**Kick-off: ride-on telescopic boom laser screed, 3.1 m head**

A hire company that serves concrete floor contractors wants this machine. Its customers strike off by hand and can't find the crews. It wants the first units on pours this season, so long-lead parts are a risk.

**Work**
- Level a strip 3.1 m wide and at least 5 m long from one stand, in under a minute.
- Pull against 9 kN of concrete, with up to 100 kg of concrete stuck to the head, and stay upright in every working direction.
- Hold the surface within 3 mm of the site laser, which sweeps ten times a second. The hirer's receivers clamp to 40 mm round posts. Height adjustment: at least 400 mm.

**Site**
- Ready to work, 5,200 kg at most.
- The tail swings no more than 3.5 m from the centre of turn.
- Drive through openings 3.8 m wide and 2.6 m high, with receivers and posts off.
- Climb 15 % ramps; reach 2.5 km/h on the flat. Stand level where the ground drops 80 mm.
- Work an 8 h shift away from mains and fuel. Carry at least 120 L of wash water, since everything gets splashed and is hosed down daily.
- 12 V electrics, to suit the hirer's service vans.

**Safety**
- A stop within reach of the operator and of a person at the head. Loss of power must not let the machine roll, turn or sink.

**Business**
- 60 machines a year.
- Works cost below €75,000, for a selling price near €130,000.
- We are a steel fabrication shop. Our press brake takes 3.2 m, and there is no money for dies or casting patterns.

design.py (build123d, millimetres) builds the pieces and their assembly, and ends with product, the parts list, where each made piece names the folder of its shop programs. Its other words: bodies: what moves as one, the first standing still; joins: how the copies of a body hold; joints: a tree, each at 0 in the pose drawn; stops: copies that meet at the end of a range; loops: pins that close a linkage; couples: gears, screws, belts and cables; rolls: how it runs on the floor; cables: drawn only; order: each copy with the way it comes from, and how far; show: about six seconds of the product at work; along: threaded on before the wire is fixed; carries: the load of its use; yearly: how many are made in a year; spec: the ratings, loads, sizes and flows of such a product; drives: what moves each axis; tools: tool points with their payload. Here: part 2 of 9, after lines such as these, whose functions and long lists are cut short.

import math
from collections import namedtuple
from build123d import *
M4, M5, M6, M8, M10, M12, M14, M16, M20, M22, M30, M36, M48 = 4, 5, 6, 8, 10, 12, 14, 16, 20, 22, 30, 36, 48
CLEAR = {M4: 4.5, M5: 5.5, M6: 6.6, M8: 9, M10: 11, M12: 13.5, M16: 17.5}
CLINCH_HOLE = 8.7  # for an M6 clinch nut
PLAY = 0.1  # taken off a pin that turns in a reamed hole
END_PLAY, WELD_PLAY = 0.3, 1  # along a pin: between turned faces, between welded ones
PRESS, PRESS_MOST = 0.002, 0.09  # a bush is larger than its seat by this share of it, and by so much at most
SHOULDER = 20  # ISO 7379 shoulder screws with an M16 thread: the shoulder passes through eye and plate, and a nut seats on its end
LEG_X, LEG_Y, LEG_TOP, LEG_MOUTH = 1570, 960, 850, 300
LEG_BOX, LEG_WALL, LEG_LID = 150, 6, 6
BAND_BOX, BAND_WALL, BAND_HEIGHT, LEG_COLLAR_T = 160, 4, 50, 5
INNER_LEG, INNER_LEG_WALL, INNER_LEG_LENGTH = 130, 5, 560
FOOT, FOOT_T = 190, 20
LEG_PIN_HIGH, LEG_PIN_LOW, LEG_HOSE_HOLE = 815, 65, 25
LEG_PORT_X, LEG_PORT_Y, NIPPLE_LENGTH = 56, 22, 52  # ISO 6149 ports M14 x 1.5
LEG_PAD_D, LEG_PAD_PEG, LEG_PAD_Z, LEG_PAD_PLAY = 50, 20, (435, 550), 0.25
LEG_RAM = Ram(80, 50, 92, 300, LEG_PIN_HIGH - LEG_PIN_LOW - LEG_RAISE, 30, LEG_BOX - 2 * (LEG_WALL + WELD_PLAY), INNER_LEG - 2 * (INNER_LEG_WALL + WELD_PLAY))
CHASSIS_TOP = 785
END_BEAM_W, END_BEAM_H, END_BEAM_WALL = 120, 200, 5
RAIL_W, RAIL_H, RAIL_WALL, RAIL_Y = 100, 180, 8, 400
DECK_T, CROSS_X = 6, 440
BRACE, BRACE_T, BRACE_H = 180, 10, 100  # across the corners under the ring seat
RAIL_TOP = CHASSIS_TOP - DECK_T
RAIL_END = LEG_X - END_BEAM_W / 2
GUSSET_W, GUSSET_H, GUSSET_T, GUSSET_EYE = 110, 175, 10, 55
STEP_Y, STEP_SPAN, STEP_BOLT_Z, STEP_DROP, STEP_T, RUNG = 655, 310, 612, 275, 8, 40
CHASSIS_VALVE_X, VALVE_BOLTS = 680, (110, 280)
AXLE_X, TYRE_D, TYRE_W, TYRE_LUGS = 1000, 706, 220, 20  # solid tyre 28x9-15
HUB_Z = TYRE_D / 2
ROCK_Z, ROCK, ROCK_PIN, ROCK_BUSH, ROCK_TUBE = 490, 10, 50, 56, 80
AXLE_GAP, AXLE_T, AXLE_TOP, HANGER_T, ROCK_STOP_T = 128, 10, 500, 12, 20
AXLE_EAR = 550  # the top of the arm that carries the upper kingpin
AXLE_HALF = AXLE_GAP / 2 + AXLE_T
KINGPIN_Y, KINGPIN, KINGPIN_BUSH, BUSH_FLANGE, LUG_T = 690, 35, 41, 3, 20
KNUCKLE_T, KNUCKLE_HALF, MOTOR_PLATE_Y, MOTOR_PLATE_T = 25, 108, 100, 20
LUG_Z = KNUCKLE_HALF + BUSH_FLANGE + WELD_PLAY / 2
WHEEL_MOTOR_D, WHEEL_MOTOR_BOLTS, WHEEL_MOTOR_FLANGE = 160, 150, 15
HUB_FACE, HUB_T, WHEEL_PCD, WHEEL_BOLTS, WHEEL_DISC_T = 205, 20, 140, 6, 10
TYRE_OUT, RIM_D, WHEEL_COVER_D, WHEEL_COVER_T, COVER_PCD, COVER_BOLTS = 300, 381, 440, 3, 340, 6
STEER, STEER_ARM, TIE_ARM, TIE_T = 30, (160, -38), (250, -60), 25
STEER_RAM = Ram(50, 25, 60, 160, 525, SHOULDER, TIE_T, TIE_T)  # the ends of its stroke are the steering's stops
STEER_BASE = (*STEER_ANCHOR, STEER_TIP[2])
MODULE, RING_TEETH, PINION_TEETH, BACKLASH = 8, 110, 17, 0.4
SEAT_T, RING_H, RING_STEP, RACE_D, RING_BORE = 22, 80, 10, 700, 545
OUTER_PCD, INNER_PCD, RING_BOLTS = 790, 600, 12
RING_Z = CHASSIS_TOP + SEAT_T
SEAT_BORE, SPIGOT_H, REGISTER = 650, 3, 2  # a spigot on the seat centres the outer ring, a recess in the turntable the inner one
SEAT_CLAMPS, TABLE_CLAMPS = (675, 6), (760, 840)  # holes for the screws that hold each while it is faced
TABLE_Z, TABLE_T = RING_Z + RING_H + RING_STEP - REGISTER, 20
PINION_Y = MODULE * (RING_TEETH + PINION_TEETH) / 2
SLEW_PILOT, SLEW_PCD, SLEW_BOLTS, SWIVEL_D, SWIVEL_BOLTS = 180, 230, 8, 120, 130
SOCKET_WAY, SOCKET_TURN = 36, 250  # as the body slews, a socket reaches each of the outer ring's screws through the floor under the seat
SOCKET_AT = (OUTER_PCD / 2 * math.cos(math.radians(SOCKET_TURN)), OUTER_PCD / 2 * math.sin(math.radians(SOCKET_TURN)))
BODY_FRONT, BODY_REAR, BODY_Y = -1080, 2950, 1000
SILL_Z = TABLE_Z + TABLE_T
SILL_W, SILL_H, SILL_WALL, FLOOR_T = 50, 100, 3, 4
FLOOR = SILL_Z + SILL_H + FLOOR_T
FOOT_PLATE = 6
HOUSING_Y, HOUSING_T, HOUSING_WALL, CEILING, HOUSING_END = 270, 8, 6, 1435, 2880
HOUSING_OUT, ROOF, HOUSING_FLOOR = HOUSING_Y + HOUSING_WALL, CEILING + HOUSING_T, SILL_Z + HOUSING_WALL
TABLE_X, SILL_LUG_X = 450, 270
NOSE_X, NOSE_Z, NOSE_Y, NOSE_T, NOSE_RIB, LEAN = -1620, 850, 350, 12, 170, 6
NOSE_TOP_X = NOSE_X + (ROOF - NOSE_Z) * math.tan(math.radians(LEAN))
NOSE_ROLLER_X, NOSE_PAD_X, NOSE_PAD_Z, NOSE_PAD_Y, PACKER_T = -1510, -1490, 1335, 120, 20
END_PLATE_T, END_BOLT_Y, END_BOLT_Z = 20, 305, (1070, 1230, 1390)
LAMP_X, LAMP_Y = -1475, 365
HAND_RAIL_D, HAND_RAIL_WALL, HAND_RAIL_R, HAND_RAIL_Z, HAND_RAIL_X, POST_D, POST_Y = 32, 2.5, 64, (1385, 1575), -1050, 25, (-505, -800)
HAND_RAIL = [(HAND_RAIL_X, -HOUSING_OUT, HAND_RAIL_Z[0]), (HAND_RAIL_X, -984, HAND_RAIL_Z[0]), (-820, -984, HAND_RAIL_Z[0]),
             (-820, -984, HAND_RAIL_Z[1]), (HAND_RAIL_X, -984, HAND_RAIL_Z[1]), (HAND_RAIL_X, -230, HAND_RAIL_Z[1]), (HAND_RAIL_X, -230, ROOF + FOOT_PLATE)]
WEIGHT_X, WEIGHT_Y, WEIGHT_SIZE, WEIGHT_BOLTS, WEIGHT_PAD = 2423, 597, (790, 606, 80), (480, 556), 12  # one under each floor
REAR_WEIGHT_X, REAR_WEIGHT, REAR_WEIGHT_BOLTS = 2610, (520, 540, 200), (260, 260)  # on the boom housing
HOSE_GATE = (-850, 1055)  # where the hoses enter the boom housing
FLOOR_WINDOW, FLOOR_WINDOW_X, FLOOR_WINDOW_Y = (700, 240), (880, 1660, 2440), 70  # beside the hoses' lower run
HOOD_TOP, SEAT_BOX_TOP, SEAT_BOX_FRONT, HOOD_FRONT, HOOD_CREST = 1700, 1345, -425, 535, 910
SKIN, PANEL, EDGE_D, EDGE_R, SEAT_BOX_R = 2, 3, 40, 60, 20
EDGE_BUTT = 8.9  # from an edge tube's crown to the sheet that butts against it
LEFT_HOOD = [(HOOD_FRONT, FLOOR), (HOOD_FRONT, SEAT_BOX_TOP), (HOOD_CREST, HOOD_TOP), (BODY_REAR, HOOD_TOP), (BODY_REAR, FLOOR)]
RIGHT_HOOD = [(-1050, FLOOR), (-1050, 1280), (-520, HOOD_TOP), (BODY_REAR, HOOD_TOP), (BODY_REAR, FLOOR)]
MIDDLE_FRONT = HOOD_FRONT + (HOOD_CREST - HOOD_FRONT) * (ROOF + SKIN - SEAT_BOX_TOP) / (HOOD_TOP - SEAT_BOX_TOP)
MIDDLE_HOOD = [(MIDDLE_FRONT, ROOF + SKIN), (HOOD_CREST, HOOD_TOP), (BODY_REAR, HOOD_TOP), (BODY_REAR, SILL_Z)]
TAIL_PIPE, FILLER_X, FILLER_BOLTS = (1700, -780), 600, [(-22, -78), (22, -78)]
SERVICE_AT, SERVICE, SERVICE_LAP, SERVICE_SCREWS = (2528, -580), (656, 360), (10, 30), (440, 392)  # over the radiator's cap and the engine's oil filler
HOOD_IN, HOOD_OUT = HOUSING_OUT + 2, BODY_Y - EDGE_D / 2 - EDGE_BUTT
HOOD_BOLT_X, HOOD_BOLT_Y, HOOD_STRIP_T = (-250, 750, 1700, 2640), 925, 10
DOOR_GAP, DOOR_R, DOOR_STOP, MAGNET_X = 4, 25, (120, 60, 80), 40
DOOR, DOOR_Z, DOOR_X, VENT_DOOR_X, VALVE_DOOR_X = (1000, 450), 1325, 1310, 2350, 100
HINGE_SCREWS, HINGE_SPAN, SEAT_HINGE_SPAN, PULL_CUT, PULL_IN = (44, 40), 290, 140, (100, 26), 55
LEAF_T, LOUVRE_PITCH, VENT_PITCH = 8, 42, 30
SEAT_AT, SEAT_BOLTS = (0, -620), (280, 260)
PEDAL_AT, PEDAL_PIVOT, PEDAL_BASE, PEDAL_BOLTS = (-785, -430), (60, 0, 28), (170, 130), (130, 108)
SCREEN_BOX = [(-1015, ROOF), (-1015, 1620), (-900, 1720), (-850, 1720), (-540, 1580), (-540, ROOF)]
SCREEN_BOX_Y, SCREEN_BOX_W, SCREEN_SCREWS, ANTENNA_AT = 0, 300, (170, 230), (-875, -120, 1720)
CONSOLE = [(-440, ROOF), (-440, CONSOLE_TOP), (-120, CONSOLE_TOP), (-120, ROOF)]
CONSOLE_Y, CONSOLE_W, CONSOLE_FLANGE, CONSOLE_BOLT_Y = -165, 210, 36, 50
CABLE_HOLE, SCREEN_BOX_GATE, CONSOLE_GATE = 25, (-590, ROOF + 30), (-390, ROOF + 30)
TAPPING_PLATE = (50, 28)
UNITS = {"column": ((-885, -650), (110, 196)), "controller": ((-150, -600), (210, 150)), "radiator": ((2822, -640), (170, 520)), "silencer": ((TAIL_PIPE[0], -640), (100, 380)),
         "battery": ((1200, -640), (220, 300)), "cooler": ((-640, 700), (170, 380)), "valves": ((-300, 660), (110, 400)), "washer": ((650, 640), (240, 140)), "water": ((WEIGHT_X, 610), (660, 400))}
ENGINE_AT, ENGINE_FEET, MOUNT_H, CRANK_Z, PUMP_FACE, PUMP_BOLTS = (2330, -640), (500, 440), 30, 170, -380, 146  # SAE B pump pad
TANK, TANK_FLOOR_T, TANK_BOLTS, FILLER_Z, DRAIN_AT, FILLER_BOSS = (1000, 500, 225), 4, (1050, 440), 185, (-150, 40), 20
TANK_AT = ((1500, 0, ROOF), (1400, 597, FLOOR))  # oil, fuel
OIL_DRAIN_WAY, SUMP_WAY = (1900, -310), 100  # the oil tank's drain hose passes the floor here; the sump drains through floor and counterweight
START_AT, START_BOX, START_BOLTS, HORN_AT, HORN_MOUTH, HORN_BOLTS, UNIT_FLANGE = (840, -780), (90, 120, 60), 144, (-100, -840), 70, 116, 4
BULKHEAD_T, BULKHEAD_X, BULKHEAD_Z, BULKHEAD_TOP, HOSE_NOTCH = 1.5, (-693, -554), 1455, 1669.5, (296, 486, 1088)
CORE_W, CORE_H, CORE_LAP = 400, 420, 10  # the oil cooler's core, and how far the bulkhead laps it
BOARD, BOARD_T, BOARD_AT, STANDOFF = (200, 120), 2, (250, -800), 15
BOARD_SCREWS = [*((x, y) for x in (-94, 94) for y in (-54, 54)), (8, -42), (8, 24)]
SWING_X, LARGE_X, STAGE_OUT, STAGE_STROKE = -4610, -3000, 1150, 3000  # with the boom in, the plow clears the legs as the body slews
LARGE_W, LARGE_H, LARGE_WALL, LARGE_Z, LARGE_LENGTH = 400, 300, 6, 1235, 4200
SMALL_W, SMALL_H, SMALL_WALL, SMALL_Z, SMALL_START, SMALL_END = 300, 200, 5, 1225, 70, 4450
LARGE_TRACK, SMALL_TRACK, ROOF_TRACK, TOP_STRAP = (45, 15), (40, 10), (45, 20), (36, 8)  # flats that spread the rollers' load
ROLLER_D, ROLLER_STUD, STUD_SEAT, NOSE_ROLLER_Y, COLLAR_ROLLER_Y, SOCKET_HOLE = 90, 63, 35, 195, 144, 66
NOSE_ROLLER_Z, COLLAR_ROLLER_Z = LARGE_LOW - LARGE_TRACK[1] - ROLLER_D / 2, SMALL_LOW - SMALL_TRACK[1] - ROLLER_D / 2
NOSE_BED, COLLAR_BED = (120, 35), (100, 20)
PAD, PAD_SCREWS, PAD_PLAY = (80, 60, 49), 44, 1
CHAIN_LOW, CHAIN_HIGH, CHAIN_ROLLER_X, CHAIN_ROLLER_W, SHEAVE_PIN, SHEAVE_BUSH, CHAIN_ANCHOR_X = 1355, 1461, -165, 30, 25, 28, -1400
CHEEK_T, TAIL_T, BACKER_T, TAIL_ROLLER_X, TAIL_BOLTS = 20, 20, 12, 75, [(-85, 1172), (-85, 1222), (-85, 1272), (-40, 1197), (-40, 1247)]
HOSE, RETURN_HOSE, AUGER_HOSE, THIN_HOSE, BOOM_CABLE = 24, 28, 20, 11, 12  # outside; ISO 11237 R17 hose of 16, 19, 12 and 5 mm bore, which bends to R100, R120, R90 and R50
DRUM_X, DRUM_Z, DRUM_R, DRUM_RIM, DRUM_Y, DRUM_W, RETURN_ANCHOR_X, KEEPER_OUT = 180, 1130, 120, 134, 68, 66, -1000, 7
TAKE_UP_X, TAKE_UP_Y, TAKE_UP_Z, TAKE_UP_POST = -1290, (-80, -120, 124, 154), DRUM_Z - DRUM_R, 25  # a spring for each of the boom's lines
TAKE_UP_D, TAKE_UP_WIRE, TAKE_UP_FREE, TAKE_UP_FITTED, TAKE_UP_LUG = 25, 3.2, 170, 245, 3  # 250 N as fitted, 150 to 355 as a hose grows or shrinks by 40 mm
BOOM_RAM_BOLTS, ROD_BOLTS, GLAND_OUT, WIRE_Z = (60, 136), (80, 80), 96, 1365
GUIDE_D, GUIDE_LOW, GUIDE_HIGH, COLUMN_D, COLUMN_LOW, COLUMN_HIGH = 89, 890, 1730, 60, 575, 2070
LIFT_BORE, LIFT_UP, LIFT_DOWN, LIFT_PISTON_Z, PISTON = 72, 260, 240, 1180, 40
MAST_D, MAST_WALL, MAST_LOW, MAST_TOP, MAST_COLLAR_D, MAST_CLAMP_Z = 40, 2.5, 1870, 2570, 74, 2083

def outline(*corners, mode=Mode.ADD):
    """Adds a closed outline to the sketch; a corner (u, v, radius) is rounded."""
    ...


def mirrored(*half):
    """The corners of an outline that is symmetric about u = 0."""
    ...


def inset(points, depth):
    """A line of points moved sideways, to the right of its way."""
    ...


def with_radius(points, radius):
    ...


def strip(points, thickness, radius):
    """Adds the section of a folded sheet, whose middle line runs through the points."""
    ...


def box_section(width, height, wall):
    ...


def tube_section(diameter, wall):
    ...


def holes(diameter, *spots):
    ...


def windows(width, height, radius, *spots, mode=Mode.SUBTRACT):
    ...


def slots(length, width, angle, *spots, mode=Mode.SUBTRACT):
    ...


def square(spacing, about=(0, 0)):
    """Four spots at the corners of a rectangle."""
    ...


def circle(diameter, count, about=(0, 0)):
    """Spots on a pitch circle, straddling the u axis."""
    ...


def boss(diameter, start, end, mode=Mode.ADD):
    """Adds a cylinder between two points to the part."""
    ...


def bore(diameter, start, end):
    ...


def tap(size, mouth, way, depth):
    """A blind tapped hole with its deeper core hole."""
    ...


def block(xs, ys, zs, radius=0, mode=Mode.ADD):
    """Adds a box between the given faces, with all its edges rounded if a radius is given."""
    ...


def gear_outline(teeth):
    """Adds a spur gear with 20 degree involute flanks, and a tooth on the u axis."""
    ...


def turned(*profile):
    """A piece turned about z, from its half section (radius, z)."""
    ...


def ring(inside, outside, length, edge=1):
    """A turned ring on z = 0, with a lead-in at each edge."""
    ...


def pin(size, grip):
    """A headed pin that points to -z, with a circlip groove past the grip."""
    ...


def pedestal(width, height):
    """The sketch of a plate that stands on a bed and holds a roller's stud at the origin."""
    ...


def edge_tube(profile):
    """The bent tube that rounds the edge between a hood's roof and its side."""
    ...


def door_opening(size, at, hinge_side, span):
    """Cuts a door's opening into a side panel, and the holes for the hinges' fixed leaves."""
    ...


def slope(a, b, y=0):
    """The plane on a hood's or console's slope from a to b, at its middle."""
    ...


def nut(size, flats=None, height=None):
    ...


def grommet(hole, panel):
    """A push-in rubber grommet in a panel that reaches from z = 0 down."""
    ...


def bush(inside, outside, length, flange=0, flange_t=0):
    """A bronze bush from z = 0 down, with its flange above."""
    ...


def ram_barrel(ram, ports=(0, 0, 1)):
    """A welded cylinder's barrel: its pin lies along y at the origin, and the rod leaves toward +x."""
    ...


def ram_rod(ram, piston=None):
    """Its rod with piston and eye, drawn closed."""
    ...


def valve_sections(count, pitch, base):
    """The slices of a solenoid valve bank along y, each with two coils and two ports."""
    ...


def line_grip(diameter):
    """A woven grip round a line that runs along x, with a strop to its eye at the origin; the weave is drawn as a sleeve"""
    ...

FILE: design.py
def plow_ear():
    """The corners of a head end's rear, which carries the plow."""
    return [(-25, 535, 12), (305, 535), (345, 495), (345, 322, 10), (228, 322, 10), (228, 465), (208, 465)]


def housing_side():
    """The sketch that both sides of the boom housing share."""
    rib = NOSE_X + NOSE_RIB + 30
    outline((NOSE_X, NOSE_Z), (rib, NOSE_Z, 15), (rib + 20, SILL_Z, 15), (HOUSING_END, SILL_Z), (HOUSING_END, ROOF), (NOSE_TOP_X, ROOF))
    holes(SOCKET_HOLE, (NOSE_ROLLER_X, NOSE_ROLLER_Z))
    holes(CLEAR[M10], *[(NOSE_PAD_X + x, NOSE_PAD_Z) for x, _ in PAD_HOLES])
    windows(100, 156, 25, (LARGE_X + LARGE_LENGTH - 62, TAIL_BOLTS[1][1]))  # a socket reaches the tail's bolts


def backer(bolts):
    """The sketch of a plate that is tapped for these bolts."""
    us, vs = zip(*bolts)
    windows(max(us) - min(us) + 34, max(vs) - min(vs) + 34, 10, ((min(us) + max(us)) / 2, (min(vs) + max(vs)) / 2), mode=Mode.ADD)
    holes(M12, *bolts)


def floor_plate(side):
    """The sketch that both floors share, with the holes of the units on that side."""
    outline(*[(x, side * y) for x, y in ((BODY_FRONT, HOUSING_OUT), (HOUSING_END, HOUSING_OUT), (BODY_REAR, HOOD_IN + 1), (BODY_REAR, BODY_Y), (BODY_FRONT, BODY_Y))])
    holes(CLEAR[M8], *[spot for at, bolts in UNITS.values() if at[1] * side > 0 for spot in square(bolts, at)])
    holes(CLEAR[M10], *[(x, side * HOOD_BOLT_Y) for x in HOOD_BOLT_X])
    holes(CLEAR[M16], *square(WEIGHT_BOLTS, (WEIGHT_X, side * WEIGHT_Y)))


def side_panel(profile):
    """The sketch that both sides of the hood share."""
    outline(*with_radius(inset(profile, EDGE_D / 2 + EDGE_BUTT), EDGE_R - EDGE_BUTT))
    door_opening(DOOR, (DOOR_X, DOOR_Z), -1, HINGE_SPAN)
    door_opening(DOOR, (VENT_DOOR_X, DOOR_Z), 1, HINGE_SPAN)


def console_bolts(profile, y):
    return [(x, y + side * CONSOLE_BOLT_Y) for x in (profile[0][0] - CONSOLE_FLANGE + 13, profile[-1][0] + CONSOLE_FLANGE - 13) for side in (-1, 1)]


def small_unit_bolts():
    """Where the pedal, the start relays and the horn are bolted to the floor."""
    return [*square(PEDAL_BOLTS, PEDAL_AT), *((START_AT[0], START_AT[1] + side * START_BOLTS / 2) for side in (-1, 1)), *((HORN_AT[0] + side * HORN_BOLTS / 2, HORN_AT[1]) for side in (-1, 1))]


def lift_rod():
    """A lift cylinder's hollow, hard chromed rod, which is the head's column."""
    top, piston = COLUMN_HIGH - COLUMN_LOW, LIFT_PISTON_Z - COLUMN_LOW
    with BuildPart() as rod:
        boss(COLUMN_D, (0, 0, 0), (0, 0, top))
        boss(LIFT_BORE - PLAY, (0, 0, piston), (0, 0, piston + PISTON))
        bore(MAST_D + 0.5, (0, 0, 80), (0, 0, top))
        bore(M16, (0, 0, 0), (0, 0, 36))
    return rod.part


# ---- Chassis

def make_rail():
    with BuildPart() as part:
        with BuildSketch(Plane.YZ):
            box_section(RAIL_W, RAIL_H, RAIL_WALL)
        extrude(amount=RAIL_END, both=True)
    return part.part


def make_cross_member():
    # It carries the slewing ring between the rails
    with BuildPart() as part:
        with BuildSketch(Plane.XZ):
            box_section(RAIL_W, RAIL_H, RAIL_WALL)
        extrude(amount=RAIL_Y - RAIL_W / 2, both=True)
    return part.part


def make_end_beam():
    with BuildPart() as part:
        with BuildSketch(Plane.XZ):
            box_section(END_BEAM_W, END_BEAM_H, END_BEAM_WALL)
        extrude(amount=LEG_Y - LEG_BOX / 2, both=True)
        for y in (STEP_Y - STEP_SPAN / 2, STEP_Y + STEP_SPAN / 2):
            z = STEP_BOLT_Z - CHASSIS_TOP + END_BEAM_H / 2
            bore(CLEAR[M12], (-END_BEAM_W / 2, y, z), (0, y, z))
    return part.part


def make_chassis_deck():
    with BuildPart() as part:
        with BuildSketch():
            Rectangle(2 * RAIL_END, 2 * RAIL_Y + RAIL_W - 30)
            holes(SWIVEL_D + 2, (0, 0))
            holes(CLEAR[M10], *square((SWIVEL_BOLTS, SWIVEL_BOLTS)))
            holes(50, *circle(INNER_PCD, RING_BOLTS))  # a socket reaches the inner ring's bolts through these
            holes(CLEAR[M8], *square(VALVE_BOLTS, (CHASSIS_VALVE_X, 0)))
        extrude(amount=DECK_T)
    return part.part


def ring_seat_plate():
    with BuildPart() as plate:
        with BuildSketch():
            Circle(OUTER_PCD / 2 + 28)
            holes(SEAT_BORE, (0, 0))
            holes(CLEAR[M6], *circle(*SEAT_CLAMPS))
            holes(M16, *circle(OUTER_PCD, RING_BOLTS))
        extrude(amount=SEAT_T + SPIGOT_H)
    return plate.part


def make_ring_seat():
    # It is faced round its spigot after welding
    with BuildPart() as part:
        add(ring_seat_plate())
        with BuildSketch(Plane.XY.offset(SEAT_T)):
            Circle(OUTER_PCD)
            holes(RACE_D - PLAY, (0, 0))
        extrude(amount=SPIGOT_H, mode=Mode.SUBTRACT)
    return part.part


def make_seat_brace():
    with BuildPart() as part:
        with BuildSketch():
            half = BRACE / math.sqrt(2)
            outline(*mirrored((half + BRACE_T / 2, -BRACE_T / 2), (half - BRACE_T / 2, BRACE_T / 2)))
        extrude(amount=-BRACE_H)
    return part.part


def make_leg_housing():
    with BuildPart() as part:
        with BuildSketch():
            box_section(LEG_BOX, LEG_BOX, LEG_WALL)
        extrude(amount=LEG_TOP - LEG_LID - LEG_MOUTH)
        z = LEG_PIN_HIGH - LEG_MOUTH
        bore(LEG_RAM.pin, (0, -LEG_BOX, z), (0, LEG_BOX, z))
        for y in (-LEG_PORT_Y, LEG_PORT_Y):
            bore(LEG_HOSE_HOLE, (LEG_PORT_X, y, z), (LEG_BOX, y, z))
    return part.part


def make_leg_collar():
    # Two halves are clamped round the housing's mouth and welded
    with BuildPart() as part:
        with BuildSketch(Plane.XY):
            strip(mirrored((-(LEG_BOX + LEG_COLLAR_T) / 2, WELD_PLAY / 2), (-(LEG_BOX + LEG_COLLAR_T) / 2, (LEG_BOX + LEG_COLLAR_T) / 2)), LEG_COLLAR_T, 2 * LEG_WALL)
        extrude(amount=BAND_HEIGHT / 2, both=True)
    return part.part


def make_leg_band():
    with BuildPart() as part:
        with BuildSketch():
            box_section(BAND_BOX, BAND_BOX, BAND_WALL)
        extrude(amount=BAND_HEIGHT)
        z = LEG_PIN_HIGH - LEG_TOP + LEG_LID + BAND_HEIGHT
        bore(LEG_RAM.pin, (0, -BAND_BOX, z), (0, BAND_BOX, z))
        for y in (-LEG_PORT_Y, LEG_PORT_Y):
            bore(LEG_HOSE_HOLE, (LEG_PORT_X, y, z), (BAND_BOX, y, z))
    return part.part


def make_leg_lid():
    with BuildPart() as part:
        with BuildSketch():
            RectangleRounded(BAND_BOX, BAND_BOX, 2 * BAND_WALL)
        extrude(amount=LEG_LID)
    return part.part


def make_leg_gusset():
    with BuildPart() as part:
        with BuildSketch(Plane.YZ):
            outline((0, 0), (GUSSET_W, 0), (GUSSET_W, -GUSSET_H, 45), (0, -GUSSET_H))
            holes(GUSSET_EYE, (GUSSET_W / 2, -100))
        extrude(amount=GUSSET_T / 2, both=True)
    return part.part


def make_axle_hanger():
    with BuildPart() as part:
        with BuildSketch(Plane.YZ):
            inside = RAIL_Y - RAIL_W / 2
            outline(*mirrored((inside, RAIL_TOP), (inside, RAIL_TOP - RAIL_H), (170, 395, 30)))
            holes(ROCK_PIN, (0, ROCK_Z))
            windows(110, 90, 25, (-230, 690), (230, 690))  # hoses pass here
            windows(260, 130, 40, (0, 675))
        extrude(amount=HANGER_T / 2, both=True)
    return part.part


def make_rock_stop():
    # The front axle meets it at the end of its rock
    with BuildPart() as part:
        with BuildSketch():
            Rectangle(2 * AXLE_HALF, 60)
        extrude(amount=ROCK_STOP_T)
    return part.part


def make_step_backer():
    # It takes the step's threads inside the beam
    with BuildPart() as part:
        with BuildSketch(Plane.YZ):
            RectangleRounded(STEP_SPAN + 34, 28, 5)
            holes(M12, (-STEP_SPAN / 2, 0), (STEP_SPAN / 2, 0))
        extrude(amount=BACKER_T / 2, both=True)
    return part.part


def make_step_hanger():
    with BuildPart() as part:
        with BuildSketch(Plane.YZ):
            with Locations((0, -STEP_DROP / 2)):
                RectangleRounded(RUNG + 10, STEP_DROP + RUNG + 10, 8)
            holes(CLEAR[M12], (0, 0))
        extrude(amount=STEP_T / 2, both=True)
    return part.part


def make_step_rung():
    with BuildPart() as part:
        with BuildSketch(Plane.XZ):
            box_section(RUNG, RUNG, PANEL)
        extrude(amount=(STEP_SPAN + RUNG) / 2, both=True)
    return part.part


def make_chassis_valves():
    # Legs, steering and travel
    with BuildPart() as part:
        block((-70, 70), (-160, 160), (0, 20))
        valve_sections(7, 44, 20)
        for x, y in square(VALVE_BOLTS):
            bore(M8, (x, y, 0), (x, y, 18))
    return part.part


# ---- Legs

def make_inner_leg():
    with BuildPart() as part:
        with BuildSketch():
            box_section(INNER_LEG, INNER_LEG, INNER_LEG_WALL)
        extrude(amount=INNER_LEG_LENGTH)
        z = LEG_PIN_LOW - FOOT_T
        bore(LEG_RAM.pin, (0, -INNER_LEG, z), (0, INNER_LEG, z))
        for z in LEG_PAD_Z:
            bore(LEG_PAD_PEG, (0, -INNER_LEG, z - FOOT_T), (0, INNER_LEG, z - FOOT_T))
            bore(LEG_PAD_PEG, (-INNER_LEG, 0, z - FOOT_T), (INNER_LEG, 0, z - FOOT_T))
    return part.part


def make_leg_pad():
    # Eight guide each inner leg, and are faced to suit the bore of its housing
    r, peg, t = LEG_PAD_D / 2, (LEG_PAD_PEG + PRESS_MOST) / 2, (LEG_BOX - INNER_LEG) / 2 - LEG_WALL - LEG_PAD_PLAY
    return turned((0, t), (r - 1, t), (r, t - 1), (r, 0), (peg, 0), (peg, 1 - INNER_LEG_WALL), (peg - 1, -INNER_LEG_WALL), (0, -INNER_LEG_WALL))


def make_foot():
    with BuildPart() as part:
        with BuildSketch():
            RectangleRounded(FOOT, FOOT, 35)
            holes(22, (0, 0))  # drain
        extrude(amount=FOOT_T)
    return part.part


def make_leg_cylinder_barrel():
    # Both ports lie in a lock valve block at its top pin, above the raised inner leg; a pipe in that leg's corner feeds the rod side
    with BuildPart() as part:
        add(ram_barrel(LEG_RAM, None))
        block((-22, 45), (-42, 42), (0, LEG_PORT_X), 3)
        corner, low = Vector(0, 1, 1).normalized() * (LEG_RAM.tube / 2 + 7), Vector(LEG_RAM.stroke + PISTON + 56, 0, 0)
        boss(10, corner + Vector(30, 0, 0), corner + low)
        boss(20, corner * 0.8 + low, corner * 1.15 + low)
        bore(LEG_RAM.pin, (0, -LEG_BOX, 0), (0, LEG_BOX, 0))
        for y in (-LEG_PORT_Y, LEG_PORT_Y):
            bore(M14, (0, y, LEG_PORT_X - 15), (0, y, LEG_PORT_X))
    return part.part


def make_leg_nipple():
    # It is screwed into the lock valve through the housing's wall
    with BuildPart() as part:
        add(turned((3, -11), (M14 / 2, -11), (M14 / 2, 0), (9.4, 0), (9.4, 38), (7, 38), (7, NIPPLE_LENGTH), (3, NIPPLE_LENGTH)))
        with Locations((0, 0, 28)):
            add(nut(M14, 19, 10))
    return part.part


def make_leg_cylinder_rod():
    return ram_rod(LEG_RAM)


def make_leg_grommet():
    return grommet(LEG_HOSE_HOLE, (BAND_BOX - LEG_BOX) / 2 + LEG_WALL)


def make_leg_top_pin():
    return pin(LEG_RAM.pin, BAND_BOX)


def make_leg_foot_pin():
    return pin(LEG_RAM.pin, INNER_LEG)


# ---- Axles

def make_axle_side():
    with BuildPart() as part:
        with BuildSketch(Plane.YZ):
            upper, lower, tip = HUB_Z + LUG_Z, HUB_Z - LUG_Z, KINGPIN_Y - 40
            outline(*mirrored((70, 555, 30), (150, AXLE_TOP, 30), (500, AXLE_TOP, 15), (535, AXLE_EAR, 20), (595, AXLE_EAR, 20), (tip, upper + LUG_T + 10), (tip, upper), (560, upper, 40), (500, 400, 40), (500, 285, 30), (530, lower, 25),
                              (tip, lower), (tip, lower - LUG_T), (590, 175, 30), (450, 175, 30), (300, 272, 40)))
            holes(ROCK_TUBE + PLAY, (0, ROCK_Z))
        extrude(amount=AXLE_T / 2, both=True)
    return part.part


def make_axle_floor():
    with BuildPart() as part:
        with BuildSketch(Plane.YZ):
            strip([(-440, 196), (-297, 288), (297, 288), (440, 196)], 6, 8)
        extrude(amount=AXLE_GAP / 2, both=True)
    return part.part


def make_axle_top():
    with BuildPart() as part:
        with BuildSketch():
            Rectangle(AXLE_GAP, 340)
        extrude(amount=6)
    return part.part


def make_kingpin_lug():
    with BuildPart() as part:
        with BuildSketch():
            outline(*mirrored((AXLE_GAP / 2, -250), (AXLE_GAP / 2, -30), (35, 45, 25)))
            holes(KINGPIN, (0, 0))
        extrude(amount=LUG_T / 2, both=True)
    return part.part


def make_axle_bulkhead():
    with BuildPart() as part:
        with BuildSketch(Plane.XZ):
            Rectangle(AXLE_GAP, 2 * LUG_Z)
            holes(40, (0, 0))
        extrude(amount=AXLE_T / 2, both=True)
    return part.part


def make_rock_tube():
    return ring(ROCK_BUSH, ROCK_TUBE, 2 * AXLE_HALF)


def make_rock_bush():
    return bush(ROCK_PIN, ROCK_BUSH, 50)


def make_rock_pin():
    return pin(ROCK_PIN, ROCK_GRIP)


def make_steering_bracket():
    with BuildPart() as part:
        with BuildSketch():
            back = AXLE_HALF - STEER_BASE[0]
            outline((back, -70), (26, -26, 15), (26, 26, 15), (back, 26))
            holes(SHOULDER, (0, 0))
        extrude(amount=KNUCKLE_T)
    return part.part


def make_motor_plate():
    with BuildPart() as part:
        with BuildSketch():
            RectangleRounded(200, 2 * KNUCKLE_HALF + 24, 20)
            holes(WHEEL_MOTOR_D + 0.6, (0, 0))
            holes(M12, *square((WHEEL_MOTOR_BOLTS, WHEEL_MOTOR_BOLTS)))
        extrude(amount=MOTOR_PLATE_T)
    return part.part


def make_knuckle_plate():
    with BuildPart() as part:
        with BuildSketch():
            outline(*mirrored((80, MOTOR_PLATE_Y), (80, 40), (35, -48, 25)))
            holes(KINGPIN_BUSH, (0, 0))
        extrude(amount=KNUCKLE_T / 2, both=True)
    return part.part


def make_steering_arm():
    with BuildPart() as part:
        with BuildSketch():
            x, y = TIE_ARM
            outline((-80, MOTOR_PLATE_Y), (80, MOTOR_PLATE_Y), (80, 30, 30), (x + 32, y + 20, 20), (x + 22, y - 34, 20), (-35, -48, 25), (-80, 40))
            holes(KINGPIN_BUSH, (0, 0))
            holes(SHOULDER, STEER_ARM, TIE_ARM)
        extrude(amount=KNUCKLE_T / 2, both=True)
    return part.part


def make_kingpin_bush():
    return bush(KINGPIN, KINGPIN_BUSH, KNUCKLE_T, 60, BUSH_FLANGE)


def make_kingpin():
    return pin(KINGPIN, KINGPIN_GRIP)


def make_tie_rod():
    with BuildPart() as part:
        with BuildSketch():
            end = KINGPIN_Y + TIE_ARM[1]
            Rectangle(TIE_T, 2 * end)
            with Locations((0, -end), (0, end)):
                Circle(26)
            holes(SHOULDER, (0, -end), (0, end))
        extrude(amount=TIE_T)
    return part.part


def make_steering_barrel():
    return ram_barrel(STEER_RAM, (0, 1, 0))


def make_steering_rod():
    return ram_rod(STEER_RAM)


# ---- Wheels

def make_wheel_motor():
    with BuildPart() as part:
        face = MOTOR_PLATE_Y + MOTOR_PLATE_T
        block((-90, 90), (-90, 90), (face, face + WHEEL_MOTOR_FLANGE))
        boss(WHEEL_MOTOR_D, (0, 0, 30), (0, 0, face))  # brake
        boss(130, (0, 0, -100), (0, 0, HUB_FACE - HUB_T - 2))
        for x, y in circle(100, 7):
            boss(16, (x, y, -108), (x, y, -100))
        for x, y in square((WHEEL_MOTOR_BOLTS, WHEEL_MOTOR_BOLTS)):
            bore(CLEAR[M12], (x, y, face), (x, y, HUB_FACE))
        bore(60 + PLAY, (0, 0, 40), (0, 0, HUB_FACE))
        bore(90 + PLAY, (0, 0, face - PLAY), (0, 0, face + 20 + PLAY))
    return part.part


def make_wheel_hub():
    with BuildPart() as part:
        face = MOTOR_PLATE_Y + MOTOR_PLATE_T
        boss(60, (0, 0, 42), (0, 0, HUB_FACE))
        boss(90, (0, 0, face), (0, 0, face + 20))
        boss(170, (0, 0, HUB_FACE - HUB_T), (0, 0, HUB_FACE))
        boss(95, (0, 0, HUB_FACE), (0, 0, HUB_FACE + WHEEL_DISC_T))
        for x, y in circle(WHEEL_PCD, WHEEL_BOLTS):
            bore(M16, (x, y, HUB_FACE - HUB_T), (x, y, HUB_FACE))
    return part.part


def make_rim():
    with BuildPart() as part:
        r, lip, inner, outer = RIM_D / 2, WHEEL_COVER_D / 2 + 10, TYRE_OUT - TYRE_W + 5, TYRE_OUT - 10
        add(turned((47.6, HUB_FACE), (r - 6, HUB_FACE), (r - 6, inner), (lip, inner), (lip, inner + 6), (r, inner + 6), (r, outer - 8), (lip, outer - 8), (lip, outer + 6), (lip - 7, outer + 6), (lip - 7, outer),
                   (COVER_PCD / 2 - 14, outer), (COVER_PCD / 2 - 14, outer - 10), (r - 6, outer - 10), (r - 6, HUB_FACE + WHEEL_DISC_T), (47.6, HUB_FACE + WHEEL_DISC_T)))
        for x, y in circle(WHEEL_PCD, WHEEL_BOLTS):
            bore(CLEAR[M16], (x, y, HUB_FACE), (x, y, HUB_FACE + WHEEL_DISC_T))
        for x, y in circle(COVER_PCD, COVER_BOLTS):
            bore(M8, (x, y, outer - 10), (x, y, outer))
    return part.part


def make_tyre():
    with BuildPart() as part:
        r, lip, tread, inner = RIM_D / 2 + PLAY, WHEEL_COVER_D / 2 + 10.5, TYRE_D / 2, TYRE_OUT - TYRE_W
        with BuildSketch(Plane.XZ):
            outline((r, inner + 11.2), (lip, inner + 11.2), (lip, inner + 3), (285, inner), (tread, inner + 14, 22), (tread, TYRE_OUT - 14, 22), (285, TYRE_OUT), (lip, TYRE_OUT - 3), (lip, TYRE_OUT - 18.2), (r, TYRE_OUT - 18.2))
        revolve(axis=Axis.Z)
        grooves = [(Rot(0, 0, (k + (side > 0) / 2) * 360 / TYRE_LUGS) * Pos(tread + 6, 0, TYRE_OUT - TYRE_W / 2 + side * 66) * Rot(side * 14, side * 9, 0)) for side in (-1, 1) for k in range(TYRE_LUGS)]
        with Locations(*grooves):
            Box(62, 30, 140, mode=Mode.SUBTRACT)
    return part.part


def make_wheel_cover():
    with BuildPart() as part:
        with BuildSketch():
            Circle(WHEEL_COVER_D / 2)
            holes(CLEAR[M8], *circle(COVER_PCD, COVER_BOLTS))
        extrude(amount=WHEEL_COVER_T)
    return part.part


# ---- Slew

def make_ring_gear():
    with BuildPart() as part:
        with BuildSketch():
            gear_outline(RING_TEETH)
            holes(RACE_D + PLAY, (0, 0))
            holes(CLEAR[M16], *circle(OUTER_PCD, RING_BOLTS))
        extrude(amount=RING_H)
        with BuildSketch(Plane.XY.offset(RING_H)):
            with Locations(*circle(OUTER_PCD, RING_BOLTS)):
                Circle(13)
        extrude(amount=-18, mode=Mode.SUBTRACT)
        bore(RACE_D + 30 + PLAY, (0, 0, 30 - PLAY), (0, 0, 60 + PLAY))  # raceway
        add(Solid.make_cone(RACE_D / 2 + 1, RACE_D / 2 - 1, 2), mode=Mode.SUBTRACT)  # lead-in
    return part.part


def make_inner_ring():
    with BuildPart() as part:
        boss(RACE_D, (0, 0, RING_STEP), (0, 0, RING_H + RING_STEP))
        chamfer(part.edges().sort_by(Axis.Z)[-1], 0.8)
        boss(RACE_D + 30, (0, 0, 30), (0, 0, 60))  # the row of balls
        bore(RING_BORE, (0, 0, 0), (0, 0, RING_H + RING_STEP))
        for x, y in circle(INNER_PCD, RING_BOLTS):
            bore(CLEAR[M16], (x, y, 0), (x, y, RING_H + RING_STEP))
            bore(26, (x, y, 0), (x, y, RING_STEP + 6))
    return part.part


def make_swivel_body():
    with BuildPart() as part:
        block((-80, 80), (-80, 80), (0, 12))
        boss(SWIVEL_D, (0, 0, -170), (0, 0, 60))
        bore(70 + PLAY, (0, 0, -150), (0, 0, 60))
        bore(90 + PLAY, (0, 0, -60 - PLAY), (0, 0, -40 + PLAY))
        for x, y in square((SWIVEL_BOLTS, SWIVEL_BOLTS)):
            bore(CLEAR[M10], (x, y, 0), (x, y, 12))
    return part.part


def make_swivel_spool():
    # Its square head stands in the turntable, which turns it
    with BuildPart() as part:
        boss(70, (0, 0, -148), (0, 0, 70))
        boss(90, (0, 0, -60), (0, 0, -40))
        block((-45, 45), (-45, 45), (62, 175))
        chamfer(part.edges().group_by(Axis.Z)[-1], 6)
    return part.part


def make_slew_drive():
    with BuildPart() as part:
        boss(SLEW_PCD + 36, (0, 0, 0), (0, 0, 20))
        boss(SLEW_PILOT, (0, 0, -TABLE_T), (0, 0, 0))
        chamfer(part.edges().sort_by(Axis.Z)[0], 1)
        boss(190, (0, 0, 0), (0, 0, 150))  # planetary stage
        boss(165, (0, 0, 150), (0, 0, 225))  # brake
        boss(125, (0, 0, 225), (0, 0, 390))  # motor
        block((-35, 35), (0, 80), (300, 370), 5)
        bore(65 + PLAY, (0, 0, -TABLE_T), (0, 0, 125))
        bore(95 + PLAY, (0, 0, 40 - PLAY), (0, 0, 60 + PLAY))
        for x, y in circle(SLEW_PCD, SLEW_BOLTS):
            bore(CLEAR[M16], (x, y, 0), (x, y, 20))
    return part.part


def make_slew_pinion():
    with BuildPart() as part:
        with BuildSketch(Plane.XY.offset(RING_Z + 5 - SILL_Z)):
            gear_outline(PINION_TEETH)
        extrude(amount=RING_H)
        boss(65, (0, 0, -TABLE_T - 10), (0, 0, 120))
        boss(95, (0, 0, 40), (0, 0, 60))
    return part.part

# ---- Upper frame

def turntable_plate():
    with BuildPart() as plate:
        with BuildSketch():
            x = TABLE_X + SILL_W / 2
            outline(*mirrored((x, -480, 60), (x, 480, 60), (150, PINION_Y + 155, 60)))
            windows(91, 91, 0.5, (0, 0))
            holes(150, *circle(330, 4))
            holes(M16, *circle(INNER_PCD, RING_BOLTS), *circle(SLEW_PCD, SLEW_BOLTS, (0, PINION_Y)))
            holes(SLEW_PILOT + PLAY, (0, PINION_Y))
            holes(SOCKET_WAY, SOCKET_AT)
            holes(CLEAR[M6], *square(TABLE_CLAMPS))
        extrude(amount=TABLE_T)
    return plate.part


def make_turntable():
    # The ring's recess and the drive's pilot bore are cut in one set-up after welding, which fixes the gears' centres
    with BuildPart() as part:
        add(turntable_plate())
        with BuildSketch():
            Circle((RACE_D + PLAY) / 2)
            holes(RING_BORE - 10, (0, 0))
        extrude(amount=REGISTER, mode=Mode.SUBTRACT)
    return part.part


def make_pinion_guard():
    # It keeps hands out of the mesh
    with BuildPart() as part:
        with BuildSketch(Plane.XY):
            strip(mirrored((-138, -60), (-138, 138)), PANEL, 20)
        extrude(amount=(TABLE_Z - RING_Z) / 2, both=True)
    return part.part


def make_left_housing_side():
    with BuildPart() as part:
        with BuildSketch(Plane.XZ):
            housing_side()
        extrude(amount=HOUSING_WALL / 2, both=True)
    return part.part


def make_right_housing_side():
    with BuildPart() as part:
        with BuildSketch(Plane.XZ):
            housing_side()
            windows(320, 64, 30, HOSE_GATE)
        extrude(amount=HOUSING_WALL / 2, both=True)
    return part.part


def make_housing_floor():
    with BuildPart() as part:
        with BuildSketch():
            front = NOSE_X + (HOUSING_FLOOR - NOSE_Z) * math.tan(math.radians(LEAN))
            outline((front, -HOUSING_Y), (HOUSING_END, -HOUSING_Y), (HOUSING_END, HOUSING_Y), (front, HOUSING_Y))
            holes(170, (0, 0))
            windows(200, 160, 40, (RETURN_ANCHOR_X - 70, -70))  # a hand reaches the return rope's nuts
            windows(*FLOOR_WINDOW, 60, *[(x, FLOOR_WINDOW_Y) for x in FLOOR_WINDOW_X])  # they let grout out
        extrude(amount=HOUSING_WALL)
    return part.part


def make_housing_roof():
    with BuildPart() as part:
        with BuildSketch():
            outline((NOSE_TOP_X, -HOUSING_Y), (HOUSING_END, -HOUSING_Y), (HOUSING_END, HOUSING_Y), (NOSE_TOP_X, HOUSING_Y))
            holes(CLEAR[M10], *[(NOSE_PAD_X + x, side * NOSE_PAD_Y) for x, _ in PAD_HOLES for side in (-1, 1)])
            holes(M8, *square(TANK_BOLTS, TANK_AT[0]), *[(FILLER_X + x, y) for x, y in FILLER_BOLTS], *console_bolts(SCREEN_BOX, SCREEN_BOX_Y), *console_bolts(CONSOLE, CONSOLE_Y))
            holes(CLEAR[M16], *square(REAR_WEIGHT_BOLTS, (REAR_WEIGHT_X, 0)))
            windows(860, 340, 80, TANK_AT[0][:2])  # the oil tank covers it
        extrude(amount=HOUSING_T)
    return part.part


def make_nose_flange():
    with BuildPart() as part:
        with BuildSketch(Plane.YZ):
            outline(*mirrored((NOSE_Y, -10, 35), (NOSE_Y, ROOF - NOSE_Z + 3, 10)))
            outline(*mirrored((40, 105), (40, 155), (220, 155, 15), (220, 560, 15)), mode=Mode.SUBTRACT)
            holes(NOSE_T, *square((2 * NOSE_Y - 60, 400), (0, 300)))
        extrude(amount=NOSE_T / 2, both=True)
    return part.part


def make_nose_rib():
    with BuildPart() as part:
        with BuildSketch(Plane.YZ):
            width = NOSE_Y - HOUSING_OUT
            outline((0, 0), (width, 0, 30), (width, ROOF - NOSE_Z, 10), (0, ROOF - NOSE_Z))
        extrude(amount=NOSE_T / 2, both=True)
    return part.part


def make_lamp_shelf():
    with BuildPart() as part:
        with BuildSketch():
            outline(*mirrored((60, HOUSING_OUT - LAMP_Y), (30, 25, 15)))
            holes(CLEAR[M10], (0, 0))
        extrude(amount=HOUSING_T)
    return part.part


def make_nose_bed():
    with BuildPart() as part:
        with BuildSketch(Plane.XZ):
            Rectangle(NOSE_BED[0], NOSE_BED[1])
        extrude(amount=HOUSING_Y, both=True)
    return part.part


def make_nose_pedestal():
    with BuildPart() as part:
        with BuildSketch(Plane.XZ):
            pedestal(NOSE_BED[0] - 10, NOSE_ROLLER_Z - HOUSING_FLOOR - NOSE_BED[1])
        extrude(amount=STUD_SEAT / 2, both=True)
    return part.part


def make_roof_track():
    with BuildPart() as part:
        with BuildSketch(Plane.YZ):
            Rectangle(ROOF_TRACK[0], ROOF_TRACK[1])
        extrude(amount=-3500)
    return part.part


def make_pad_packer():
    with BuildPart() as part:
        with BuildSketch():
            RectangleRounded(PAD[0] + 10, PAD[1] + 10, 8)
            holes(CLEAR[M10], *PAD_HOLES)
        extrude(amount=PACKER_T)
    return part.part


def make_rope_anchor():
    with BuildPart() as part:
        with BuildSketch(Plane.YZ):
            outline(*mirrored((60, 0), (20, CHAIN_HIGH - ROOF + 22, 10)))
            holes(CLEAR[M16], (0, CHAIN_HIGH - ROOF))
        extrude(amount=CHEEK_T / 2, both=True)
    return part.part


def make_return_anchor():
    with BuildPart() as part:
        with BuildSketch(Plane.YZ):
            height = DRUM_Z - DRUM_R - HOUSING_FLOOR
            outline(*mirrored((60, 0), (20, height + 24, 10)))
            holes(CLEAR[M16], (0, height))
        extrude(amount=CHEEK_T / 2, both=True)
    return part.part


def make_anchor_rib():
    with BuildPart() as part:
        with BuildSketch(Plane.XZ):
            outline((0, 0), (0, 70), (-250, 12), (-250, 0))
        extrude(amount=GUSSET_T / 2, both=True)
    return part.part


def make_take_up_post():
    height = TAKE_UP_Z - TAKE_UP_LUG / 2 - HOUSING_FLOOR
    with BuildPart() as part:
        boss(TAKE_UP_POST, (0, 0, 0), (0, 0, height))
        tap(M10, (0, 0, height), (0, 0, -1), 21)
    return part.part


def make_take_up_spring():
    # It keeps one of the boom's lines taut; its coils are drawn as a tube
    with BuildPart() as part:
        boss(TAKE_UP_D, (20, 0, 0), (TAKE_UP_FITTED - 20, 0, 0))
        bore(TAKE_UP_D - 2 * TAKE_UP_WIRE, (26, 0, 0), (TAKE_UP_FITTED - 26, 0, 0))
        with BuildSketch():
            slots(36, 20, 0, (8, 0), (TAKE_UP_FITTED - 8, 0), mode=Mode.ADD)
            holes(CLEAR[M10], (0, 0), (TAKE_UP_FITTED, 0))
        extrude(amount=TAKE_UP_LUG / 2, both=True)
    return part.part


def make_hose_grip():
    return line_grip(RETURN_HOSE)


def make_cable_grip():
    return line_grip(BOOM_CABLE)


def make_end_lug():
    with BuildPart() as part:
        with BuildSketch(Plane.YZ):
            outline((HOUSING_OUT, FLOOR + 10), (END_BOLT_Y + 27, FLOOR + 10), (END_BOLT_Y + 27, CEILING - 5), (HOUSING_OUT, CEILING - 5))
            holes(M16, *[(END_BOLT_Y, z) for z in END_BOLT_Z])
        extrude(amount=END_PLATE_T / 2, both=True)
    return part.part


def make_sill():
    with BuildPart() as part:
        with BuildSketch(Plane.YZ):
            box_section(SILL_W, SILL_H, SILL_WALL)
        extrude(amount=BODY_REAR - BODY_FRONT)
    return part.part


def make_joist():
    with BuildPart() as part:
        with BuildSketch(Plane.XZ):
            box_section(SILL_W, SILL_H, SILL_WALL)
        extrude(amount=(BODY_Y - SILL_W - HOUSING_OUT) / 2, both=True)
    return part.part


def make_sill_lug():
    with BuildPart() as part:
        with BuildSketch():
            outline(*mirrored((70, 0), (55, -48, 15)))
            holes(22, (0, -23))
        extrude(amount=NOSE_T)
    return part.part


def make_sill_cap():
    with BuildPart() as part:
        with BuildSketch(Plane.YZ):
            RectangleRounded(SILL_W, SILL_H, 2 * SILL_WALL)
        extrude(amount=FLOOR_T / 2, both=True)
    return part.part


def make_left_floor():
    with BuildPart() as part:
        with BuildSketch():
            floor_plate(-1)
            holes(CLEAR[M10], *square(ENGINE_FEET, ENGINE_AT))
            holes(SUMP_WAY, ENGINE_AT)
            holes(CABLE_HOLE, OIL_DRAIN_WAY)
            holes(HORN_MOUTH, HORN_AT)
            holes(M6, *small_unit_bolts())
            holes(SOCKET_WAY, SOCKET_AT)
            holes(M4, *[(BOARD_AT[0] + x, BOARD_AT[1] + y) for x, y in BOARD_SCREWS])
            holes(POST_D + PLAY, *[(HAND_RAIL_X, y) for y in POST_Y])
        extrude(amount=FLOOR_T)
    return part.part


def make_right_floor():
    with BuildPart() as part:
        with BuildSketch():
            floor_plate(1)
            holes(CLEAR[M8], *square(TANK_BOLTS, TANK_AT[1]))
            windows(290, 290, 60, (0, PINION_Y))
        extrude(amount=FLOOR_T)
    return part.part


def make_tapping_plate():
    # It gives a unit's bolt a full thread under the floor
    with BuildPart() as part:
        with BuildSketch():
            RectangleRounded(*TAPPING_PLATE, 4)
            holes(M8, (0, 0))
        extrude(amount=M8)
    return part.part


def make_heavy_tapping_plate():
    with BuildPart() as part:
        with BuildSketch():
            RectangleRounded(*TAPPING_PLATE[::-1], 4)
            holes(M10, (0, 0))
        extrude(amount=M10)
    return part.part


def make_weight_pad():
    with BuildPart() as part:
        with BuildSketch():
            RectangleRounded(50, 50, 6)
            holes(CLEAR[M16], (0, 0))
        extrude(amount=WEIGHT_PAD)
    return part.part


def make_hand_rail():
    with BuildPart() as part:
        with BuildLine():
            path = FilletPolyline(*HAND_RAIL, radius=HAND_RAIL_R)
        with BuildSketch(Plane(HAND_RAIL[0], z_dir=(0, -1, 0))):
            tube_section(HAND_RAIL_D, HAND_RAIL_WALL)
        sweep(path=path)
    return part.part


def make_rail_foot():
    with BuildPart() as part:
        with BuildSketch():
            RectangleRounded(60, 60, 10)
        extrude(amount=FOOT_PLATE)
    return part.part


def make_rail_post():
    with BuildPart() as part:
        with BuildSketch():
            tube_section(POST_D, HAND_RAIL_WALL)
        extrude(amount=HAND_RAIL_Z[0] - HAND_RAIL_D / 2 - FLOOR + FLOOR_T)
    return part.part


def make_counterweight():
    with BuildPart() as part:
        with BuildSketch():
            RectangleRounded(*WEIGHT_SIZE[:2], 20)
            holes(SUMP_WAY, (ENGINE_AT[0] - WEIGHT_X, ENGINE_AT[1] + WEIGHT_Y))
        extrude(amount=WEIGHT_SIZE[2])
        for x, y in square(WEIGHT_BOLTS):
            tap(M16, (x, y, WEIGHT_SIZE[2]), (0, 0, -1), 36)
    return part.part


def make_rear_weight():
    # It is bolted on from inside the housing
    with BuildPart() as part:
        with BuildSketch():
            RectangleRounded(*REAR_WEIGHT[:2], 20)
        extrude(amount=REAR_WEIGHT[2])
        for x, y in square(REAR_WEIGHT_BOLTS):
            tap(M16, (x, y, 0), (0, 0, 1), 42)
    return part.part


def make_end_plate():
    # It takes the boom cylinder's push
    with BuildPart() as part:
        with BuildSketch(Plane.YZ):
            outline(*mirrored((END_BOLT_Y + 27, FLOOR + 10, 10), (END_BOLT_Y + 27, CEILING - 5, 10)))
            holes(CLEAR[M16], *[(side * END_BOLT_Y, z) for z in END_BOLT_Z for side in (-1, 1)], *square(ROD_BOLTS, (0, SMALL_Z)))
            holes(CLEAR[M6], (-30, WIRE_Z), (30, WIRE_Z))
            holes(22, (0, WIRE_Z))  # the sensor's plug
            holes(50, (0, SMALL_Z))  # the hollow rod's oil ports
        extrude(amount=END_PLATE_T / 2, both=True)
    return part.part


def make_floor_mat():
    with BuildPart() as part:
        with BuildSketch():
            outline((-1020, -970, 20), (SEAT_BOX_FRONT - 20, -970, 20), (SEAT_BOX_FRONT - 20, -320, 20), (-1020, -320, 20))
            (x, y), (length, width) = UNITS["column"]
            windows(length + 40, width + 40, 8, (x, y))
            windows(PEDAL_BASE[0] + 6, PEDAL_BASE[1] + 6, 8, PEDAL_AT)
        extrude(amount=5)
    return part.part


# ---- Hood

def make_left_edge_tube():
    return edge_tube(LEFT_HOOD)


def make_right_edge_tube():
    return edge_tube(RIGHT_HOOD)


def make_left_roof():
    with BuildPart() as part:
        with BuildSketch(Plane.XZ):
            strip(inset(LEFT_HOOD, SKIN / 2), SKIN, EDGE_R + EDGE_D / 2 - SKIN)
        extrude(amount=(HOOD_OUT - HOOD_IN) / 2, both=True)
        y = (HOOD_OUT + HOOD_IN) / 2
        bore(70, (TAIL_PIPE[0], y + TAIL_PIPE[1], HOOD_TOP - 10), (TAIL_PIPE[0], y + TAIL_PIPE[1], HOOD_TOP + 10))
        with BuildSketch(Plane.YZ.offset(BODY_REAR)):  # the engine's air leaves here
            slots(225, 22, 90, *[(k * VENT_PITCH, z) for k in range(-7, 8) for z in (1222, 1462)], mode=Mode.ADD)
        extrude(amount=-SKIN, mode=Mode.SUBTRACT)
        with BuildSketch(Plane.YZ.offset(HOOD_FRONT)):  # an open notch for the harness
            windows(90, 120, 20, (y - 360, FLOOR), mode=Mode.ADD)
        extrude(amount=SKIN, mode=Mode.SUBTRACT)
        with BuildSketch(Plane.XY.offset(HOOD_TOP)):
            with Locations((SERVICE_AT[0], SERVICE_AT[1] + y)):
                RectangleRounded(*SERVICE, DOOR_R)
                with Locations(*square(SERVICE_SCREWS)):
                    Circle(CLINCH_HOLE / 2)
        extrude(amount=-SKIN, mode=Mode.SUBTRACT)
    return part.part


def make_service_cover():
    with BuildPart() as part:
        with BuildSketch():
            RectangleRounded(SERVICE[0] + 2 * SERVICE_LAP[0], SERVICE[1] + 2 * SERVICE_LAP[1], DOOR_R)
            holes(CLEAR[M6], *square(SERVICE_SCREWS))
        extrude(amount=SKIN)
    return part.part


def make_wing_screw():
    with BuildPart() as part:
        add(turned((0, -12), (M6 / 2, -12), (M6 / 2, 0), (6.5, 0), (5, 8), (0, 8)))
        with BuildSketch(Plane.XZ):
            outline(*mirrored((3, 1), (17, 8, 2), (13, 17, 2), (2, 7)))
        extrude(amount=1.25, both=True)
    return part.part


def make_right_roof():
    with BuildPart() as part:
        with BuildSketch(Plane.XZ):
            strip(inset(RIGHT_HOOD, SKIN / 2), SKIN, EDGE_R + EDGE_D / 2 - SKIN)
        extrude(amount=(HOOD_OUT - HOOD_IN) / 2, both=True)
        with BuildSketch(slope(*RIGHT_HOOD[1:3])):  # the oil cooler's air
            slots(190, 18, -35, *[(x, k * LOUVRE_PITCH) for k in range(-5, 6) for x in (15, 195)], mode=Mode.ADD)
        extrude(amount=-SKIN, mode=Mode.SUBTRACT)
    return part.part


def make_middle_roof():
    with BuildPart() as part:
        with BuildSketch(Plane.XZ):
            strip(inset(MIDDLE_HOOD, SKIN / 2), SKIN, EDGE_R + EDGE_D / 2 - SKIN)
        extrude(amount=HOOD_IN, both=True)
        bore(64, (*TANK_AT[0][:2], HOOD_TOP - SKIN), (*TANK_AT[0][:2], HOOD_TOP))  # the oil filler
    return part.part


def make_hood_cheek():
    # It closes the right bay above the boom housing
    with BuildPart() as part:
        with BuildSketch(Plane.XZ):
            (x0, z0), (x1, z1) = inset(RIGHT_HOOD, SKIN)[1:3]
            low = ROOF + SKIN
            outline((x0 + (x1 - x0) * (low - z0) / (z1 - z0), low), (x1, z1, EDGE_R + EDGE_D / 2 - SKIN), (HOOD_CREST, z1), (MIDDLE_FRONT + 4, low))
            windows(76, 104, 20, (FILLER_X - 10, low))  # an open notch for the filler and vent hoses
        extrude(amount=SKIN / 2, both=True)
    return part.part


def make_cooler_bulkhead():
    # It parts the right bay: the cooler's fan draws through the valve door, and blows out by the louvres alone
    (front, rear), (_, y), (_, feet) = BULKHEAD_X, *UNITS["cooler"]
    with BuildPart() as part:
        with BuildSketch(Plane.XZ.offset(-HOOD_IN - SKIN)):
            strip([(front, FLOOR + 2), (front, BULKHEAD_Z), (rear, BULKHEAD_Z), (rear, BULKHEAD_TOP)], BULKHEAD_T, SKIN)
        extrude(amount=HOOD_IN + 2 * SKIN - BODY_Y)
        with BuildSketch(Plane.YZ.offset(front)):
            windows(CORE_W - 2 * CORE_LAP, 2 * (CORE_H - CORE_LAP), 10, (y, FLOOR), mode=Mode.ADD)
            windows(feet + 36, 2 * FOOT_PLATE + 6, 2, (y, FLOOR), mode=Mode.ADD)
            windows(HOSE_NOTCH[1] - HOSE_NOTCH[0], 2 * (HOSE_NOTCH[2] - FLOOR), 20, ((HOSE_NOTCH[0] + HOSE_NOTCH[1]) / 2, FLOOR), mode=Mode.ADD)
        extrude(amount=SKIN, both=True, mode=Mode.SUBTRACT)
        with BuildSketch(Plane.YZ.offset(rear)):  # room for the edge tube
            windows(2 * EDGE_D + 4, 2 * EDGE_D + 22, 16, (BODY_Y, BULKHEAD_TOP), mode=Mode.ADD)
        extrude(amount=SKIN, both=True, mode=Mode.SUBTRACT)
    return part.part


def make_left_side_panel():
    with BuildPart() as part:
        with BuildSketch(Plane.XZ):
            side_panel(LEFT_HOOD)
        extrude(amount=SKIN / 2, both=True)
    return part.part


def make_right_side_panel():
    with BuildPart() as part:
        with BuildSketch(Plane.XZ):
            side_panel(RIGHT_HOOD)
            door_opening(DOOR, (VALVE_DOOR_X, DOOR_Z), -1, HINGE_SPAN)
        extrude(amount=SKIN / 2, both=True)
    return part.part


def make_seat_box_top():
    with BuildPart() as part:
        with BuildSketch(Plane.XZ):
            strip(inset([(SEAT_BOX_FRONT, FLOOR), (SEAT_BOX_FRONT, SEAT_BOX_TOP), (HOOD_FRONT + 6, SEAT_BOX_TOP)], PANEL / 2), PANEL, SEAT_BOX_R)
        extrude(amount=(BODY_Y - SKIN - HOOD_IN) / 2, both=True)
        middle = (BODY_Y - SKIN + HOOD_IN) / 2
        for x, y in square(SEAT_BOLTS, SEAT_AT):
            bore(CLEAR[M8], (x, y + middle, SEAT_BOX_TOP - PANEL), (x, y + middle, SEAT_BOX_TOP))
        with BuildSketch(Plane.YZ.offset(SEAT_BOX_FRONT)):  # an open notch for the harness
            windows(56, 150, 20, (middle - 320, FLOOR), mode=Mode.ADD)
        extrude(amount=PANEL, mode=Mode.SUBTRACT)
    return part.part


def make_seat_bearer():
    with BuildPart() as part:
        with BuildSketch(Plane.YZ):
            box_section(RUNG, RUNG, PANEL)
        extrude(amount=HOOD_FRONT - SEAT_BOX_FRONT - 2 * RUNG)
    return part.part
